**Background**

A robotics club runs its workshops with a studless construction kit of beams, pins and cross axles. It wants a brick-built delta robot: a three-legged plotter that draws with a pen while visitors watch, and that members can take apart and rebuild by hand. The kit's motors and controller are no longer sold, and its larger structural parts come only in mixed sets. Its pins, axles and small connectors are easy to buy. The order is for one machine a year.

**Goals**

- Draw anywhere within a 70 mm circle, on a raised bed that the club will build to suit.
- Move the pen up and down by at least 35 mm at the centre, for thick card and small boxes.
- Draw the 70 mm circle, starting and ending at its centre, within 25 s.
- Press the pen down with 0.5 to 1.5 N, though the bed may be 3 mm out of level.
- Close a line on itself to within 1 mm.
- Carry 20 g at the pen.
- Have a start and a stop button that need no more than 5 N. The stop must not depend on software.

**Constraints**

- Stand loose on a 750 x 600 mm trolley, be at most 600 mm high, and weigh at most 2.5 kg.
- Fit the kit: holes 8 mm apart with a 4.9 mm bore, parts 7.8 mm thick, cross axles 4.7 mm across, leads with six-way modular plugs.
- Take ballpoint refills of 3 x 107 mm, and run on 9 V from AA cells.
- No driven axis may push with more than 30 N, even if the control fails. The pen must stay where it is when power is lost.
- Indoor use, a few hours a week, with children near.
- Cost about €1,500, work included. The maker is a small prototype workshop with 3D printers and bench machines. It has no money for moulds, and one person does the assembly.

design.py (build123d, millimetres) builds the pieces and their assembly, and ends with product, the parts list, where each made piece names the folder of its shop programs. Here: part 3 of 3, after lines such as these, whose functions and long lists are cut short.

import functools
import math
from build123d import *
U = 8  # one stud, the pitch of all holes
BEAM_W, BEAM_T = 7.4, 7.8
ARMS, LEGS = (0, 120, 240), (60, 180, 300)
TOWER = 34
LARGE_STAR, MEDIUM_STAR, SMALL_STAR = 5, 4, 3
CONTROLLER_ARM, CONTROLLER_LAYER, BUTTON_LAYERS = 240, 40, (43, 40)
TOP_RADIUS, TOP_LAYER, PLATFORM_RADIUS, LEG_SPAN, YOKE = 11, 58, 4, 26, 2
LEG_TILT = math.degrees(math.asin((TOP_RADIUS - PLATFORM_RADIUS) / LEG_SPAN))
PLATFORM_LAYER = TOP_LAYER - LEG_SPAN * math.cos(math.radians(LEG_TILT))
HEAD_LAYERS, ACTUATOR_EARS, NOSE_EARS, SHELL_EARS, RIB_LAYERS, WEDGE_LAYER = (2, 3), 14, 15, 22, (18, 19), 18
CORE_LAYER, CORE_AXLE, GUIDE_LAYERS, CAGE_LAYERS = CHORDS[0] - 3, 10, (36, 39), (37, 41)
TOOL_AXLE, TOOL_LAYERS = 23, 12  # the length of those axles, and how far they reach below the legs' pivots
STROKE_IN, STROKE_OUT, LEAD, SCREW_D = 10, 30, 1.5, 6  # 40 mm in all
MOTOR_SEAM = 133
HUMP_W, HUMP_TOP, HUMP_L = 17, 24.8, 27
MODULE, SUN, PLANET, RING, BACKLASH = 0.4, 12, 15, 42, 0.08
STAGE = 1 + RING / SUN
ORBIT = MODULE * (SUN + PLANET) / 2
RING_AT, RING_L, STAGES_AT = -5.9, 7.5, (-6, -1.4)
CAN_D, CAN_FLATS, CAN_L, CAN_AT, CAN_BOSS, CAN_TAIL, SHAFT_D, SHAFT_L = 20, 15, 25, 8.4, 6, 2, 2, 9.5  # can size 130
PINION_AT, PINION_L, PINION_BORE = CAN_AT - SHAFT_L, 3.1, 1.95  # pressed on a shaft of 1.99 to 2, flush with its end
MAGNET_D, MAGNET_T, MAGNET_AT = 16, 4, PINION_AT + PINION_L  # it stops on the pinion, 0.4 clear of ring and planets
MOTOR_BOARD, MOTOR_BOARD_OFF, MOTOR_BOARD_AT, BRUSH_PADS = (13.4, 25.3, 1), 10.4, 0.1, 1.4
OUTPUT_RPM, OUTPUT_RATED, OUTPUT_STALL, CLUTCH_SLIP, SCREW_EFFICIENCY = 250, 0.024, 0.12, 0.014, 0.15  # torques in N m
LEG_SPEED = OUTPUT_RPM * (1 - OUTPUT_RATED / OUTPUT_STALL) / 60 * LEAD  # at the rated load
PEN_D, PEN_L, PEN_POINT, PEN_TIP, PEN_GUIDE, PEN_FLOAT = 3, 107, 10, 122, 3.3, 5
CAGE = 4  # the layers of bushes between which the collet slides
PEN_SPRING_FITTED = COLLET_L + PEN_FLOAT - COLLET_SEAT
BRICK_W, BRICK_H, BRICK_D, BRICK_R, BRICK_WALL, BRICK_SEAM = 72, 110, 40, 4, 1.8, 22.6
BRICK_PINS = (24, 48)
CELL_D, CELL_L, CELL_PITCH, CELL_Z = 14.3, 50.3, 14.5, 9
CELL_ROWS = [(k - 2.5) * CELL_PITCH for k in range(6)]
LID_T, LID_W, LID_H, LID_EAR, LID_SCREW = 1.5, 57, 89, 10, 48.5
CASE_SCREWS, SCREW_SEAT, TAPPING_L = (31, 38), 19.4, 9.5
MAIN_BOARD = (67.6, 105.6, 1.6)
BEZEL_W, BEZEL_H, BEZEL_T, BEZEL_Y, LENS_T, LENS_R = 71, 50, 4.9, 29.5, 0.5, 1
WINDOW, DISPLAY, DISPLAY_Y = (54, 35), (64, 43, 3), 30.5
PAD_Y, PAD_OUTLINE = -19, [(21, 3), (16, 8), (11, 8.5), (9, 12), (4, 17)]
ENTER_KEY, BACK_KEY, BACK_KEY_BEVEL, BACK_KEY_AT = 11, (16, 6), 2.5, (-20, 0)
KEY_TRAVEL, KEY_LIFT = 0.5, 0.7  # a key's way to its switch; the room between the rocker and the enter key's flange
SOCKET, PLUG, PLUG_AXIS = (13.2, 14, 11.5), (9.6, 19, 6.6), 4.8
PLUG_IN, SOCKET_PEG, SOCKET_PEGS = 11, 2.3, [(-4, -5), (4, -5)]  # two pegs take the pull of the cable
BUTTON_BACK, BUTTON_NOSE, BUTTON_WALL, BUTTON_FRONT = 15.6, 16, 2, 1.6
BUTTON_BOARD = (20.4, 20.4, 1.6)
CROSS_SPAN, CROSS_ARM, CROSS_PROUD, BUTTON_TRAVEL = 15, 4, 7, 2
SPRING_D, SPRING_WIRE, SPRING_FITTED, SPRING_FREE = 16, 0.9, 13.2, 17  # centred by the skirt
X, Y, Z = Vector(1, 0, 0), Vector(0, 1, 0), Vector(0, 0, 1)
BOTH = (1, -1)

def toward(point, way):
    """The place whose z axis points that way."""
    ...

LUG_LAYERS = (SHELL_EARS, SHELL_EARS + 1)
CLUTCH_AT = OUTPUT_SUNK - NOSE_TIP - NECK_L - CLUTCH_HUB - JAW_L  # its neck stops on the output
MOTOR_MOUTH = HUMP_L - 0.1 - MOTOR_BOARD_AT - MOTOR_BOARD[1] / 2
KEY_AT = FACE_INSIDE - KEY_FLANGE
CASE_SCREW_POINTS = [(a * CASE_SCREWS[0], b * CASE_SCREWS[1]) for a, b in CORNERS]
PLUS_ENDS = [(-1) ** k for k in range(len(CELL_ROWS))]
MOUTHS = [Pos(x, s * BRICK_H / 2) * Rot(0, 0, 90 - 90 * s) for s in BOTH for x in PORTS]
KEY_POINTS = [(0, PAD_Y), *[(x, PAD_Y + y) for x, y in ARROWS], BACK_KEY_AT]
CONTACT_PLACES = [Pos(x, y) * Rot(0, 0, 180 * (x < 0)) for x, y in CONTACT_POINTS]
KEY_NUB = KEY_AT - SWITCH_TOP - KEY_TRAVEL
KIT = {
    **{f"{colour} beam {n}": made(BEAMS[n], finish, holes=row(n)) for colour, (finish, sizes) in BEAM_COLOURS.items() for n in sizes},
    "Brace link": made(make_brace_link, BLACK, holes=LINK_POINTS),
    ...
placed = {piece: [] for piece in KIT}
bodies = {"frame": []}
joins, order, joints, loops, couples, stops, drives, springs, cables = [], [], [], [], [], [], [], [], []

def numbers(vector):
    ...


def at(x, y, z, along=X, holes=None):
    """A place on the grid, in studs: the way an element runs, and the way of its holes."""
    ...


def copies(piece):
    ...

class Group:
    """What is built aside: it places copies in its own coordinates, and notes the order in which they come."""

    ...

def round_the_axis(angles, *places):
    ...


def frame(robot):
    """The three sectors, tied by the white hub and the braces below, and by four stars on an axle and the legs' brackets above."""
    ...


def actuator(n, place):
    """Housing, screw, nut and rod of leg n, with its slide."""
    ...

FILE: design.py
def motor(n, place):
    """Can, encoder, two planetary stages and clutch of leg n; the output carrier turns with the screw."""
    unit = Group(f"motor {n}", place * Pos(0, 0, MOTOR_SEAM), f"leg {n}")
    [nose] = unit.put(None, "Motor nose", Pos())
    [output] = unit.put(Z, "Output carrier", Pos(0, 0, STAGES_AT[0]), body=f"screw {n}")
    [ring] = unit.put(Z, "Ring gear", Pos(0, 0, RING_AT))
    mesh = []
    for z, carrier in zip(STAGES_AT, (f"screw {n}", f"carrier {n}")):
        if mesh:
            [sun] = unit.put(Z, "Sun carrier", Pos(0, 0, z), body=carrier)
        for angle in ARMS:
            name, spot = f"planet {len(placed['Planet']) + 1}", Rot(0, 0, angle) * Pos(ORBIT, 0, z)
            [planet] = unit.put(Z, "Planet", spot, body=name)
            unit.joint(name, "hinge", carrier, name, spot.position, Z)
            couples.append({"follows": name, "drive": carrier, "ratio": -RING / PLANET, "between": [planet, ring], "planet": True})
        mesh.append(planet)

    core = Group(f"motor core {n}", unit.place, f"leg {n}")
    can, rotor = core.add("Motor can", Pos(0, 0, CAN_AT)), core.add("Motor rotor", Pos(0, 0, CAN_AT), f"rotor {n}")
    core.step([can, rotor], None)
    [mount] = core.put(-Z, "Motor mount", Pos(0, 0, CAN_AT))
    [magnet] = core.put(-Z, "Encoder magnet", Pos(0, 0, MAGNET_AT), body=f"rotor {n}")
    [pinion] = core.put(-Z, "Pinion", Pos(0, 0, PINION_AT), body=f"rotor {n}")
    [pad] = core.put(Z, "Motor pad", Pos(0, 0, CAN_AT + CAN_L + CAN_TAIL))
    card = Group(f"motor card {n}", unit.place * Location(Plane((-MOTOR_BOARD_OFF, 0, MOTOR_BOARD_AT + MOTOR_BOARD[1] / 2), -Y, -X)), f"leg {n}")
    mouth = Pos(0, MOTOR_MOUTH, MOTOR_BOARD[2])
    [board] = card.put(None, "Motor board", Pos())
    [socket] = card.put(Z, "Socket", mouth)
    core.fit(-X, card)
    unit.fit(Z, core)
    [shell] = unit.put(Z, "Motor shell", Pos(), travel=5 * U)
    [clutch] = unit.put(-Z, "Clutch", Location(Plane((0, 0, CLUTCH_AT), Z, X)), body=f"screw {n}")
    joins.append([clutch, output, "press"])
    joins.extend([[shell, nose, "glue"], [magnet, rotor, "glue"], [pinion, rotor, "press"], [pad, can, "glue"], [board, mount, "glue"], [socket, board, "solder"]])
    for s in BOTH:  # the two leads from the board to the brushes
        route = [(-9, s * BRUSH_PADS, HUMP_L - 4), (-8.8, s * 2.5, CAN_AT + CAN_L - 2), (-7.6, s * 3.5, CAN_AT + CAN_L + 2), (-4, s * 4, CAN_AT + CAN_L + 1)]
        cable(0.8, "red plastic" if s > 0 else "black plastic", [(unit, point) for point in route])

    for name, drive, between in ((f"carrier {n}", f"screw {n}", [sun, mesh[0]]), (f"rotor {n}", f"carrier {n}", [pinion, mesh[1]])):
        unit.joint(name, "hinge", f"leg {n}", name, (0, 0, 0), Z)
        couples.append({"follows": name, "drive": drive, "ratio": STAGE, "between": between, "planet": True})
    force = 2 * math.pi * SCREW_EFFICIENCY / (LEAD / 1000)
    drives.append({"joint": f"leg {n}", "by": [can, rotor], "rated": round(force * min(OUTPUT_RATED, CLUTCH_SLIP)), "peak": round(force * CLUTCH_SLIP),
                   "speed": LEG_SPEED, "brake": False})
    return unit, plug_in(unit, socket, card.place * mouth)


def leg(n, angle):
    """Its x points outward, its y round the robot, and its z up the leg."""
    azimuth = Rot(0, 0, angle) * Pos(0, 0, BEAM_T / 2)
    place = azimuth * at(PLATFORM_RADIUS, 0, PLATFORM_LAYER) * Rot(0, LEG_TILT, 0)
    limb = Group(f"leg {n}", place, f"leg {n}")
    upper, rod, lean = f"upper yoke {n}", f"rod {n}", LEG_SPAN - YOKE
    # The pivots have no ranges of their own: the legs' stops keep them, and the ball's tilt, within 15 degrees
    limb.joint(f"upper swing {n}", "hinge", "frame", upper, (0, 0, LEG_SPAN * U), Y)
    limb.joint(f"upper lean {n}", "hinge", upper, f"leg {n}", (0, 0, lean * U), X)
    screw_unit = actuator(n, place)
    motor_unit, port = motor(n, place)
    limb.fit(None, screw_unit)
    limb.fit(Z, motor_unit)

    limb.put(X, "Long pin", *[at(-1, 0, k) for k in LUG_LAYERS])  # the cheeks between which the leg leans on its yoke
    limb.put(-X, "Dark beam 3", at(-1, 0, SHELL_EARS, Z, X))
    limb.put(X, "Black beam 5", at(1, 0, SHELL_EARS, Z, X))
    limb.put(Z, "Cross block", at(0, 0, LEG_SPAN, -Z, Y), body=upper)
    limb.put(X, "Axle 3", at(-1, 0, lean), body=upper)

    limb.put(Y, "Long pin", *[at(2, -1, k, Y) for k in RIB_LAYERS])  # the cover over the motor's upper half
    limb.put(-Y, "Dark beam 5", at(2, -1, RIB_LAYERS[0], Z, Y))
    limb.put(Y, "Long pin", *[at(2, -1, RIB_LAYERS[1] + k, Y) for k in (1, 3)])
    limb.put(Y, "Dark beam 3", at(2, 0, RIB_LAYERS[1] + 1, Z, Y))
    limb.put(Y, "Dark beam 5", at(2, 1, RIB_LAYERS[0], Z, Y))

    for s in BOTH:  # the cradle, the slider that runs in it and keeps the rod from turning, and the light wedge
        side = Y * s
        limb.put(side, "Pin", *[at(1, s, k, side) for k in (ACTUATOR_EARS, NOSE_EARS, SHELL_EARS)])
        limb.put(side, "Long pin", *[at(-1, s, k, side) for k in (ACTUATOR_EARS, NOSE_EARS)])
        limb.put(side, "Black beam 15", at(1, 2 * s, SHELL_EARS, -Z, Y), at(-1, 2 * s, SHELL_EARS - 1, -Z, Y))
        limb.put(side, "Axle pin", *[at(0, s, k, side) for k in HEAD_LAYERS], at(1, s, HEAD_LAYERS[0], side), body=rod)
        limb.put(side, "Black beam 15", at(0, 2 * s, 0, Z, Y), body=rod)
        limb.put(side, "Light beam 11", at(-1, 3 * s, 6, Z, Y))
        limb.put(side, "Black stop pin", at(-1, 4 * s, 9, -side))
        limb.put(side, "Pin", *[at(-1, 2 * s, WEDGE_LAYER + k, side) for k in BOTH])
        wedge = Group(f"wedge {n} {s}", place, f"leg {n}")
        wedge.put(None, "Light T beam", at(-1 - YOKE, 3 * s, WEDGE_LAYER, Z, Y))
        wedge.put(-side, "Pin", *[at(x, 2 * s, WEDGE_LAYER, side) for x in (-2, -3)])
        wedge.put(-side, "Light beam 9", at(-2, 2 * s, WEDGE_LAYER, -Z, Y))
        wedge.put(-side, "Light beam 5", at(-3, 2 * s, WEDGE_LAYER, -Z, Y))
        limb.fit(side, wedge)

    bar = Group(f"foot bar {n}", place, rod)  # the broad foot
    bar.put(None, "Axle joiner", at(1, 0, 1, Y))
    for s in BOTH:
        bar.put(Y * s, "Axle pin", at(1, s, 1, Y * s))
    bar.put(Y, "Black beam 5", at(1, 2, 1, Z, Y))
    limb.fit(Y, bar, 6 * U)
    limb.put(-Y, "Black beam 5", at(1, -2, 1, Z, Y), body=rod)
    limb.joint(f"ball {n}", "ball", "platform", f"ball {n}", (0, 0, 0), Y)
    loops.extend({"between": [rod, f"ball {n}"], "at": limb.point(0, 2 * s * U, 0), "axis": limb.way(Y)} for s in BOTH)  # its axle, in each slider
    return limb, port


def core(place):
    """The dark core between the legs: a cage of stars on an axle, with the tool's two guides, in a universal joint."""
    stack = Group("core", place, "core")
    eye = CORE_LAYER - YOKE
    stack.put(None, "Eye connector", at(0, 0, eye, -Z, X))
    stack.put(-Z, f"Axle {CORE_AXLE}", at(0, 0, eye - 1, -Z))

    def thread_on(piece, layer, along=X):
        stack.put(-Z, piece, at(0, 0, layer, along), travel=CORE_AXLE * U)

    block = Group("core block", place, "core")
    block.put(None, "Dark small star", at(0, 0, CAGE_LAYERS[1] + 1))
    block.put(Z, "Long pin", at(1, 0, CAGE_LAYERS[1] + 1, Z))
    block.put(Z, "Pin", at(SMALL_STAR, 0, CAGE_LAYERS[1] + 1, Z))
    for k, piece in ((2, "Dark beam 7"), (3, "Dark beam 5")):
        block.put(Z, piece, at(-SMALL_STAR, 0, CAGE_LAYERS[1] + k))
    stack.fit(-Z, block, CORE_AXLE * U)
    thread_on("Dark large star", CAGE_LAYERS[1])
    thread_on("Dark bush", GUIDE_LAYERS[1] + 1, Z)
    thread_on("Guide star", GUIDE_LAYERS[1], -X)
    thread_on("Dark bush", GUIDE_LAYERS[1] - 1, Z)
    stack.put(-Z, "Axle pin", *round_the_axis(ARMS, at(LARGE_STAR, 0, CAGE_LAYERS[1] - 1, Z)))
    stack.put(-Z, "Cross connector", *round_the_axis(ARMS, at(LARGE_STAR, 0, sum(CAGE_LAYERS) / 2, Z)))
    stack.put(-Z, "Axle pin", *round_the_axis(ARMS, at(LARGE_STAR, 0, CAGE_LAYERS[0] + 1, -Z)))
    thread_on("Dark large star", CAGE_LAYERS[0])
    thread_on("Guide star", GUIDE_LAYERS[0], -X)

    joint = Group("core joint", place * at(0, 0, CORE_LAYER), "core yoke")
    joint.put(None, "Cross block", at(-YOKE, 0, 0), body="frame")
    joint.put(Z, "Pin", *[at(-x, 0, 0, Z) for x in (1, 2)], body="frame")
    joint.put(Y, "Axle 5", at(0, -2, 0, Y), body="frame", travel=5 * U)
    for s in BOTH:
        joint.put(Y * s, "Dark bush", at(0, s, 0, Y), body="frame")
    joint.put(Y, "Black T beam", at(0, 2, 0, X, Y))
    joint.put(-Y, "Axle pin", *[at(x, 1, -YOKE, Y) for x in BOTH])
    joint.put(-Y, "Cross connector", *[at(x, 0, -YOKE, Y, X) for x in BOTH])
    joint.put(-Y, "Axle pin", *[at(x, -1, -YOKE, -Y) for x in BOTH])
    joint.put(-Y, "Black T beam", at(0, -2, 0, X, Y))
    stack.fit(Z, joint)
    stack.put(X, "Axle 3", at(-1, 0, eye))
    # These have no ranges of their own either: the legs' stops keep the core within 25 degrees, and the tool's axles in both guides
    stack.joint("core swing", "hinge", "frame", "core yoke", (0, 0, CORE_LAYER * U), Y)
    stack.joint("core lean", "hinge", "core yoke", "core", (0, 0, eye * U), X)
    stack.joint("core slide", "slide", "core", "platform", (0, 0, GUIDE_LAYERS[0] * U), -Z)
    return stack


def tool_holder():
    """The platform, and under it a stack of plates and bushes, in which the pen floats; all are pressed on three axles that go on up into the core."""
    tool = Group("tool holder", Rot(0, 0, LEGS[1]) * Pos(0, 0, BEAM_T / 2) * at(0, 0, PLATFORM_LAYER), "platform")
    reach = (TOOL_LAYERS + 1) * U
    tool.put(None, "Platform star", at(0, 0, -2))
    tool.put(Z, "Tool axle", *round_the_axis(ARMS, at(1, 0, -TOOL_LAYERS, Z)), travel=reach)
    tool.put(Z, "Long pin", *round_the_axis(ARMS, at(2, 0, -1, -Z)))
    tool.put(Z, "Platform plate", at(0, 0, -1), travel=reach)
    tool.put(Z, "Light bush", *round_the_axis(ARMS, at(1, 0, 0, Z)), travel=reach)
    tool.put(Z, "Axle pin", *round_the_axis(ARMS, at(PLATFORM_RADIUS, 0, -1, -Z)))
    for n, angle in enumerate(LEGS, 1):
        turn = angle - LEGS[1]
        [socket] = tool.put(Z, "Ball socket", Rot(0, 0, turn) * at(PLATFORM_RADIUS, 0, 0, Z, Y))
        [ball] = tool.put(Y.rotate(Axis.Z, turn), "Ball", Rot(0, 0, turn) * at(PLATFORM_RADIUS, 0, 0, Y), body=f"ball {n}")
        joins.append([ball, socket, "snap"])
    plates = ["Platform plate", "Black tool plate", "White tool plate", "Black tool plate"]
    for k, piece in enumerate(plates, 3):
        [plate] = tool.put(-Z, piece, at(0, 0, -k), travel=reach)
    last = TOOL_LAYERS - 2
    for k, piece in enumerate(["Light bush"] * (CAGE - 1) + ["Red bush"], last - CAGE + 1):
        tool.put(-Z, piece, *round_the_axis(ARMS, at(1, 0, -k, Z)), travel=reach)
    roof = (CAGE - last) * U - BEAM_T / 2
    [spring] = tool.put(-Z, "Pen spring", Pos(0, 0, roof - PEN_SPRING_FITTED), travel=7 * U)
    [collet] = tool.put(-Z, "Pen collet", Pos(0, 0, roof - PEN_FLOAT), body="pen", travel=7 * U)
    [beam] = tool.put(-Z, "Black beam 5", at(-2, 0, -last - 1))
    tool.put(-Z, "Black tool plate", at(0, 0, -last - 2))
    # The refill is pushed in until 22 mm stand out. Driven down past its float, it slips on up through the platform, and the last plate takes the load
    [pen] = tool.put(-Z, "Pen", Pos(0, 0, -PEN_TIP), body="pen", travel=PEN_L)
    joins.append([collet, pen, "press"])
    tool.joint("pen float", "slide", "platform", "pen", (0, 0, roof), Z, range=[0, PEN_FLOAT])
    stops.extend({"joint": "pen float", "at": end, "between": pair} for end, pair in ((0, [collet, beam]), (PEN_FLOAT, [collet, plate])))
    springs.append({"copy": spring, "from": ["platform", tool.point(0, 0, roof)], "to": ["pen", tool.point(0, 0, roof - PEN_SPRING_FITTED)]})
    return tool

def controller(place):
    """The programmable brick; gives the plugs in its ports A, B, C, 1 and 2."""
    back = Group("controller back", place)
    back.put(None, "Controller back", Pos())
    card = Group("main card", place * Pos(0, 0, BRICK_SEAM))
    [board] = card.put(None, "Main board", Pos(0, 0, -MAIN_BOARD[2]))
    sockets = card.put(Z, "Socket", *MOUTHS)
    switches = card.put(Z, "Key switch", *[Pos(*point) for point in KEY_POINTS])
    back.fit(Z, card)
    contacts = back.put(-Z, "Cell contact", *CONTACT_PLACES, travel=4 * U)
    joins.extend([part, board, "solder"] for part in sockets + switches + contacts)

    face = Group("controller face", place)
    [front] = face.put(None, "Controller front", Pos())
    [display] = face.put(Z, "Display", Pos(0, DISPLAY_Y, BRICK_D))
    face.put(Z, "Lens", Pos(0, DISPLAY_Y, BRICK_D + DISPLAY[2]))
    [bezel] = face.put(Z, "Bezel", Pos(0, BEZEL_Y, BRICK_D))
    [arrow] = face.put(-Z, "Arrow key", Pos(0, PAD_Y, KEY_AT), body="arrow key")
    [enter] = face.put(-Z, "Enter key", Pos(0, PAD_Y, KEY_AT - KEY_NUB), body="enter key")
    [escape] = face.put(-Z, "Back key", Pos(*BACK_KEY_AT, KEY_AT), body="back key")
    joins.extend([[display, front, "glue"], [bezel, front, "glue"]])
    for name, key, rest, lift, switch in (("arrow key", arrow, front, 0, 1), ("enter key", enter, arrow, -KEY_LIFT, 0), ("back key", escape, front, 0, 5)):
        face.joint(name, "slide", "frame", name, (*KEY_POINTS[switch], KEY_AT), -Z, range=[lift, KEY_TRAVEL], holds_by="hand")
        stops.extend({"joint": name, "at": end, "between": [key, other]} for end, other in ((lift, rest), (KEY_TRAVEL, switches[switch])))
    brick = Group("controller", place)  # the face lies on its display, so that the keys stay in; the flat cable is plugged in as the back comes down
    brick.fit(None, face)
    brick.fit(-Z, back)
    brick.put(-Z, "Case screw", *[toward(Vector(x, y, SCREW_SEAT), -Z) for x, y in CASE_SCREW_POINTS], travel=4 * U)
    for s, y in zip(PLUS_ENDS, CELL_ROWS):
        brick.put(-Z, "Cell", toward(Vector(-s * CELL_L / 2, y, CELL_Z), X * s))
    brick.put(-Z, "Battery lid", Pos())
    brick.put(-Z, "Lid screw", *[toward(Y * s * LID_SCREW, -Z) for s in BOTH])
    cable(0.3, "orange plastic", [(brick, (0, y, z)) for y, z in DISPLAY_ROUTE])
    return brick, [plug_in(brick, sockets[k], card.place * MOUTHS[k]) for k in (0, 1, 2, 4, 5)]


def button(n, place):
    unit = Group(f"button {n}", place)
    [shell] = unit.put(None, "Button shell", Pos())
    card = Group(f"button card {n}", place)
    [board] = card.put(None, "Button board", Pos(0, 0, -BUTTON_BOARD[2]))
    mouth = Location(Plane((0, -SOCKET[2] / 2, -BUTTON_BACK), X, Y))
    [socket] = card.put(-Z, "Button socket", mouth)
    [switch] = card.put(Z, "Button switch", Pos())
    unit.fit(Z, card)
    [spring] = unit.put(Z, "Button spring", Pos())
    [plunger] = unit.put(Z, "Plunger", Pos(0, 0, SPRING_FITTED), body=f"plunger {n}")
    [nose] = unit.put(Z, "Button nose", Pos(), travel=4 * U)
    joins.extend([[socket, board, "solder"], [switch, board, "solder"], [nose, shell, "glue"]])
    # The range ends where the plunger meets its switch, whose own 0.25 mm lie beyond
    unit.joint(f"button {n}", "slide", "frame", f"plunger {n}", (0, 0, BUTTON_NOSE), -Z, range=[0, BUTTON_TRAVEL])
    stops.extend({"joint": f"button {n}", "at": end, "between": [plunger, other]} for end, other in ((0, nose), (BUTTON_TRAVEL, switch)))
    springs.append({"copy": spring, "from": ["frame", unit.point(0, 0, 0)], "to": [f"plunger {n}", unit.point(0, 0, SPRING_FITTED)]})
    return unit, plug_in(unit, socket, place * mouth)


def control_panel():
    """Controller and buttons on a rack of beams, which goes onto the pins of one tower."""
    rack = Group("control panel", Rot(0, 0, CONTROLLER_ARM) * Pos(TOWER * U, 0, BEAM_T / 2))
    rails = [CONTROLLER_LAYER + s * BRICK_PINS[1] // U for s in BOTH]
    brick, ports = controller(rack.place * Pos(-BEAM_T / 2, 0, 0) * at(6, 0, CONTROLLER_LAYER, Y, X))
    rack.fit(None, brick)
    rack.put(-X, "Pin", *[at(5, s * BRICK_PINS[0] // U, k, X) for s in BOTH for k in rails])
    rack.put(-X, "Black beam 9", *[at(5, -3, k, Y, X) for k in rails])
    rack.put(-X, "Pin", *[at(4, 2 * s, k, X) for s in BOTH for k in rails])
    rack.put(-X, "Black beam 15", *[at(4, 2 * s, 33, Z, X) for s in BOTH])
    rack.put(X, "Pin", *[at(5, 5, k, X) for k in rails])
    rack.put(X, "Light beam 13", at(6, 5, rails[1], Z, X))
    rack.put(X, "Pin", *[at(6, 5, k + s, X) for k in BUTTON_LAYERS for s in BOTH])
    for n, layer in enumerate(BUTTON_LAYERS, 1):
        unit, port = button(n, rack.place * Pos(BEAM_T / 2, 0, 0) * at(7, 7, layer, Y, X))
        rack.fit(X, unit)
        ports.append(port)
    return rack, ports


def cable(d, finish, points):
    """A lead through points, each in the coordinates of a group; at each it heads from the one before to the next."""
    spots = [Vector(group.point(*point)) for group, point in points]
    ways = [(spots[min(k + 1, len(spots) - 1)] - spots[max(k - 1, 0)]).normalized() for k in range(len(spots))]
    cables.append({"d": d, "finish": finish, "through": [[group.body, numbers(spot), numbers(way)] for (group, _), spot, way in zip(points, spots, ways)]})


def plug_in(group, socket, mouth):
    """Latches a plug into a socket, and gives the two points at which its cable leaves it."""
    port = Group(socket, mouth, group.body)
    plug = port.add("Plug", Pos())
    group.steps.append({"put": [plug], "from": port.way(Y), "travel": 2 * U})
    joins.append([plug, socket, "snap"])
    return [(port, (0, PLUG[1] - PLUG_IN + y, PLUG_AXIS)) for y in (-2, 1)]


CABLE_D = 4
DISPLAY_ROUTE = [  # y and z of the flat cable, 90 mm in three folds: the case opens by 80 mm before it is unplugged
    (20.5, 40), (20.5, 37.8), (23, 36.2), (35, 36), (37, 34), (35, 32), (11, 31.5), (9, 29.5), (11, 27.5), (29, 27.2), (31, 25.4), (29, 23.5), (24, 23.4)]
MOTOR_ROUTES = [  # from ports A, B and C over the frame, and down between the angle beams of each bracket
    [(-190, -283, 412), (-177, -264, 446), (-148, -225, 482), (-110, -160, 499), (-72, -90, 511), (-58, -48, 506), (-54, -17, 488), (-60, -2, 460)],
    [(-179, -289, 412), (-162, -260, 456), (-128, -215, 478), (-87, -150, 480), (-33, -86, 476), (-2, -64, 474), (17, -56, 469), (29, -54, 457)],
    [(-167, -294, 412), (-172, -264, 437), (-184, -229, 438), (-163, -186, 418), (-118, -130, 416), (-96, -88, 440), (-76, -54, 468), (-50, -24, 477), (-14, 12, 477),
     (14, 39, 471), (29, 52, 458)],
]
BUTTON_ROUTES = [  # from ports 1 and 2 round the tower to the buttons
    [(-188, -280, 246), (-180, -262, 224), (-172, -222, 190), (-134, -190, 170), (-100, -195, 196), (-80, -213, 244), (-69, -230, 290), (-72, -252, 330), (-90, -268, 347)],
    [(-174, -294, 249), (-150, -305, 250), (-104, -305, 268), (-78, -285, 284), (-68, -260, 304), (-80, -254, 320), (-94, -274, 323)],
]


def pinned_joins():
    """Every pin snaps into the pin holes that it lies in, and every cross shaft is pressed into its cross holes."""
    found = []
    for kind in ("snap", "press"):
        males, females = ([(f"{piece}-{k}", tuple((place * Pos(point)).position))
                           for piece, places in placed.items() for k, place in enumerate(places, 1) for point in KIT[piece][kind][side]] for side in (0, 1))
        found += dict.fromkeys((male, female, kind) for male, here in males for female, there in females if math.dist(here, there) < 0.5)
    return found


def pivot_axle(robot, angle, radius, layer, way, body):
    """Two bushes beside a leg's eye, and the axle that is pushed through all three."""
    turn = Rot(0, 0, angle)
    robot.put(way, "Dark bush", *[turn * at(radius, s, layer, Y) for s in BOTH], body=body)
    robot.put(Y.rotate(Axis.Z, angle), "Axle 5", turn * at(radius, -2, layer, Y), body=body, travel=5 * U)


def build():
    robot = Group("robot", Pos(0, 0, BEAM_T / 2))
    frame(robot)
    robot.fit([-Z * 16 * U, -X * 16 * U], core(robot.place))
    motors = []
    for n, angle in enumerate(LEGS, 1):
        limb, port = leg(n, angle)
        robot.fit(X.rotate(Axis.Z, angle), limb, 12 * U)
        pivot_axle(robot, angle, TOP_RADIUS, TOP_LAYER, X.rotate(Axis.Z, angle), "frame")
        motors.append(port)
    robot.fit([-Z * 9 * U, X * 20 * U], tool_holder())
    for n, angle in enumerate(LEGS, 1):
        pivot_axle(robot, angle, PLATFORM_RADIUS, PLATFORM_LAYER, (X - Z).normalized().rotate(Axis.Z, angle), f"ball {n}")
    rack, ports = control_panel()
    robot.fit(X.rotate(Axis.Z, CONTROLLER_ARM), rack)
    air = Group("air", Pos())
    for start, route, end in zip(ports, MOTOR_ROUTES + BUTTON_ROUTES, motors[1:] + motors[:1] + ports[-2:]):
        cable(CABLE_D, "black rubber", start + [(air, point) for point in route] + end[::-1])
    order.extend(robot.steps)
    joins.extend(pinned_joins())


def stroke_for(x, y, z):
    """The three legs' travels that move the pen's tip by x, y, z; the pen leans with the core, by 9.5 degrees at a radius of 40."""
    tip = Vector(x, y, PLATFORM_LAYER * U - PEN_TIP + z)
    depth = CORE_LAYER * U - tip.Z
    swing, lean = math.degrees(math.atan2(x, depth)), math.degrees(math.atan2(y, math.hypot(x, depth) - YOKE * U))
    travels = {}
    for n, angle in enumerate(LEGS, 1):
        arm = Vector(PLATFORM_RADIUS * U, 0, PEN_TIP).rotate(Axis.Z, angle).rotate(Axis.X, lean).rotate(Axis.Y, -swing)
        ball = (tip + arm).rotate(Axis.Z, -angle)
        in_plane = math.hypot(TOP_RADIUS * U - ball.X, TOP_LAYER * U - ball.Z)
        travels[f"leg {n}"] = round(math.hypot(in_plane - YOKE * U, ball.Y) - (LEG_SPAN - YOKE) * U, 2)
    return travels


def show_of(path):
    """Moves from point to point, each as fast as the leg with the longest way can go."""
    strokes = [stroke_for(*point) for point in path]
    return [{"move": end, "seconds": math.ceil(10 * max(abs(end[leg] - start[leg]) for leg in end) / LEG_SPEED) / 10, "steady": True}
            for start, end in zip(strokes, strokes[1:])]


CIRCLE_R, PAPER = 40, -4
CIRCLE = [(CIRCLE_R * math.cos(math.radians(a)), CIRCLE_R * math.sin(math.radians(a)), PAPER) for a in range(0, 361, 20)]

if __name__ == "__main__":
    build()
    assembly = Compound(children=[
        *copies("Black beam 3"),  # Black beam 3
        *copies("Black beam 5"),  # Black beam 5
        *copies("Black beam 7"),  # Black beam 7
        *copies("Black beam 9"),  # Black beam 9
        *copies("Black beam 11"),  # Black beam 11
        *copies("Black beam 13"),  # Black beam 13
        *copies("Black beam 15"),  # Black beam 15
        *copies("Dark beam 3"),  # Dark beam 3
        *copies("Dark beam 5"),  # Dark beam 5
        *copies("Dark beam 7"),  # Dark beam 7
        *copies("Dark beam 13"),  # Dark beam 13
        *copies("Dark beam 15"),  # Dark beam 15
        *copies("Light beam 2"),  # Light beam 2
        *copies("Light beam 3"),  # Light beam 3
        *copies("Light beam 5"),  # Light beam 5
        *copies("Light beam 9"),  # Light beam 9
        *copies("Light beam 11"),  # Light beam 11
        *copies("Light beam 13"),  # Light beam 13
        *copies("Red beam 3"),  # Red beam 3
        *copies("Brace link"),  # Brace link
        *copies("Black T beam"),  # Black T beam
        *copies("Light T beam"),  # Light T beam
        *copies("Angle beam"),  # Angle beam
        *copies("Light frame 7"),  # Light frame 7
        *copies("Dark frame 7"),  # Dark frame 7
        *copies("Light frame 11"),  # Light frame 11
        *copies("Dark frame 11"),  # Dark frame 11
        *copies("Dark panel 7"),  # Dark panel 7
        *copies("Narrow panel"),  # Narrow panel
        *copies("Tapered panel"),  # Tapered panel
        *copies("Guide star"),  # Guide star
        *copies("White small star"),  # White small star
        *copies("White large star"),  # White large star
        *copies("Dark small star"),  # Dark small star
        *copies("Dark medium star"),  # Dark medium star
        *copies("Dark large star"),  # Dark large star
        *copies("Platform plate"),  # Platform plate
        *copies("Platform star"),  # Platform star
        *copies("Black tool plate"),  # Black tool plate
        *copies("White tool plate"),  # White tool plate
        *copies("Pen collet"),  # Pen collet
        *copies("Pen spring"),  # Pen spring
        *copies("Corner block"),  # Corner block
        *copies("Cross block"),  # Cross block
        *copies("Cross connector"),  # Cross connector
        *copies("Axle joiner"),  # Axle joiner
        *copies("Eye connector"),  # Eye connector
        *copies("Ball"),  # Ball
        *copies("Ball socket"),  # Ball socket
        *copies("Light bush"),  # Light bush
        *copies("Dark bush"),  # Dark bush
        *copies("White bush"),  # White bush
        *copies("Red bush"),  # Red bush
        *copies("Pin"),  # Pin
        *copies("Long pin"),  # Long pin
        *copies("Black long pin"),  # Black long pin
        *copies("Black stop pin"),  # Black stop pin
        *copies("Blue stop pin"),  # Blue stop pin
        *copies("Axle pin"),  # Axle pin
        *copies("Axle 3"),  # Axle 3
        *copies("Axle 5"),  # Axle 5
        *copies("Axle 9"),  # Axle 9
        *copies("Axle 10"),  # Axle 10
        *copies("Tool axle"),  # Tool axle
        *copies("Front end"),  # Front end
        *copies("Barrel"),  # Barrel
        *copies("Rear end"),  # Rear end
        *copies("Lead screw"),  # Lead screw
        *copies("Clutch"),  # Clutch
        *copies("Nut"),  # Nut
        *copies("Rod"),  # Rod
        *copies("Rod head"),  # Rod head
        *copies("Motor nose"),  # Motor nose
        *copies("Motor shell"),  # Motor shell
        *copies("Ring gear"),  # Ring gear
        *copies("Planet"),  # Planet
        *copies("Output carrier"),  # Output carrier
        *copies("Sun carrier"),  # Sun carrier
        *copies("Pinion"),  # Pinion
        *copies("Motor mount"),  # Motor mount
        *copies("Motor board"),  # Motor board
        *copies("Motor can"),  # Motor can
        *copies("Motor rotor"),  # Motor rotor
        *copies("Motor pad"),  # Motor pad
        *copies("Encoder magnet"),  # Encoder magnet
        *copies("Controller back"),  # Controller back
        *copies("Controller front"),  # Controller front
        *copies("Battery lid"),  # Battery lid
        *copies("Bezel"),  # Bezel
        *copies("Lens"),  # Lens
        *copies("Arrow key"),  # Arrow key
        *copies("Enter key"),  # Enter key
        *copies("Back key"),  # Back key
        *copies("Cell contact"),  # Cell contact
        *copies("Main board"),  # Main board
        *copies("Display"),  # Display
        *copies("Cell"),  # Cell
        *copies("Case screw"),  # Case screw
        *copies("Lid screw"),  # Lid screw
        *copies("Key switch"),  # Key switch
        *copies("Button switch"),  # Button switch
        *copies("Socket"),  # Socket
        *copies("Button socket"),  # Button socket
        *copies("Plug"),  # Plug
        *copies("Button shell"),  # Button shell
        *copies("Button nose"),  # Button nose
        *copies("Plunger"),  # Plunger
        *copies("Button spring"),  # Button spring
        *copies("Button board"),  # Button board
        *copies("Pen"),  # Pen
    ])

    # Supply: six AA cells, 9 V, through a resettable fuse of 2.5 A, a MOSFET against reversed cells and the power latch.
    # A regulator makes 3.3 V, 0.15 A from it. The cells are changed with the controller pulled off its four pins.
    # Motors 1 to 3: 9 V, 0.15 A running and 0.8 A stalled, each behind a resettable fuse of 0.3 A on its own board,
    # from ports C, A and B (two DRV8833 double bridges, which hold each port to 1 A and shut off a short), cores 1 and 2 of their cables.
    # Core 4 of all ports has 3 V, through a resettable fuse of 0.2 A and a diode. Each signal core reaches the processor through 4k7 and
    # a clamp, so that 9 V from a wrong or pinched cable do no harm.
    # Encoders: 3 V, 10 mA on cores 4 and 3, their two Hall latches on cores 5 and 6 to interrupt inputs; 486 counts a turn of the screw.
    # Buttons: ports 1 and 2; core 1 is at 0.3 V when released, 2.3 V when pressed and 3.3 V when unplugged. The lower one starts a drawing.
    # The upper one, pressed or unplugged, clears a latch that keeps both bridges asleep until it is armed again
    # Display: 3.3 V and a serial bus on its flat cable. There are no brakes, as the screws lock themselves, and no fans.
    # The legs home together, drawn in until their clutches click; a clutch limits a leg to 9 N, pushing or pulling, and the motor frees it again with ease.
    # The program keeps the legs within 35 mm of each other; with the whole stroke between two of them, a light wedge just grazes the core.
    # The pen draws on a raised bed
    product = {
        "name": "Brick-built delta plotter",
        "yearly": 1,  # a one-off
        "pieces": {piece: kit["entry"] for piece, kit in KIT.items()},
        "bodies": bodies,
        "joins": joins,
        "joints": joints,
        "loops": loops,
        "couples": couples,
        "stops": stops,
        "springs": springs,
        "drives": drives,
        "tools": [{"on": "Pen-1", "at": numbers(placed["Pen"][0].position), "payload_kg": 0.02}],
        "cables": cables,
        "order": order,
        "show": show_of([(0, 0, 0), *CIRCLE, (0, 0, 0)]),
        "spec": {"grams": 2100, "volts": 9},
    }
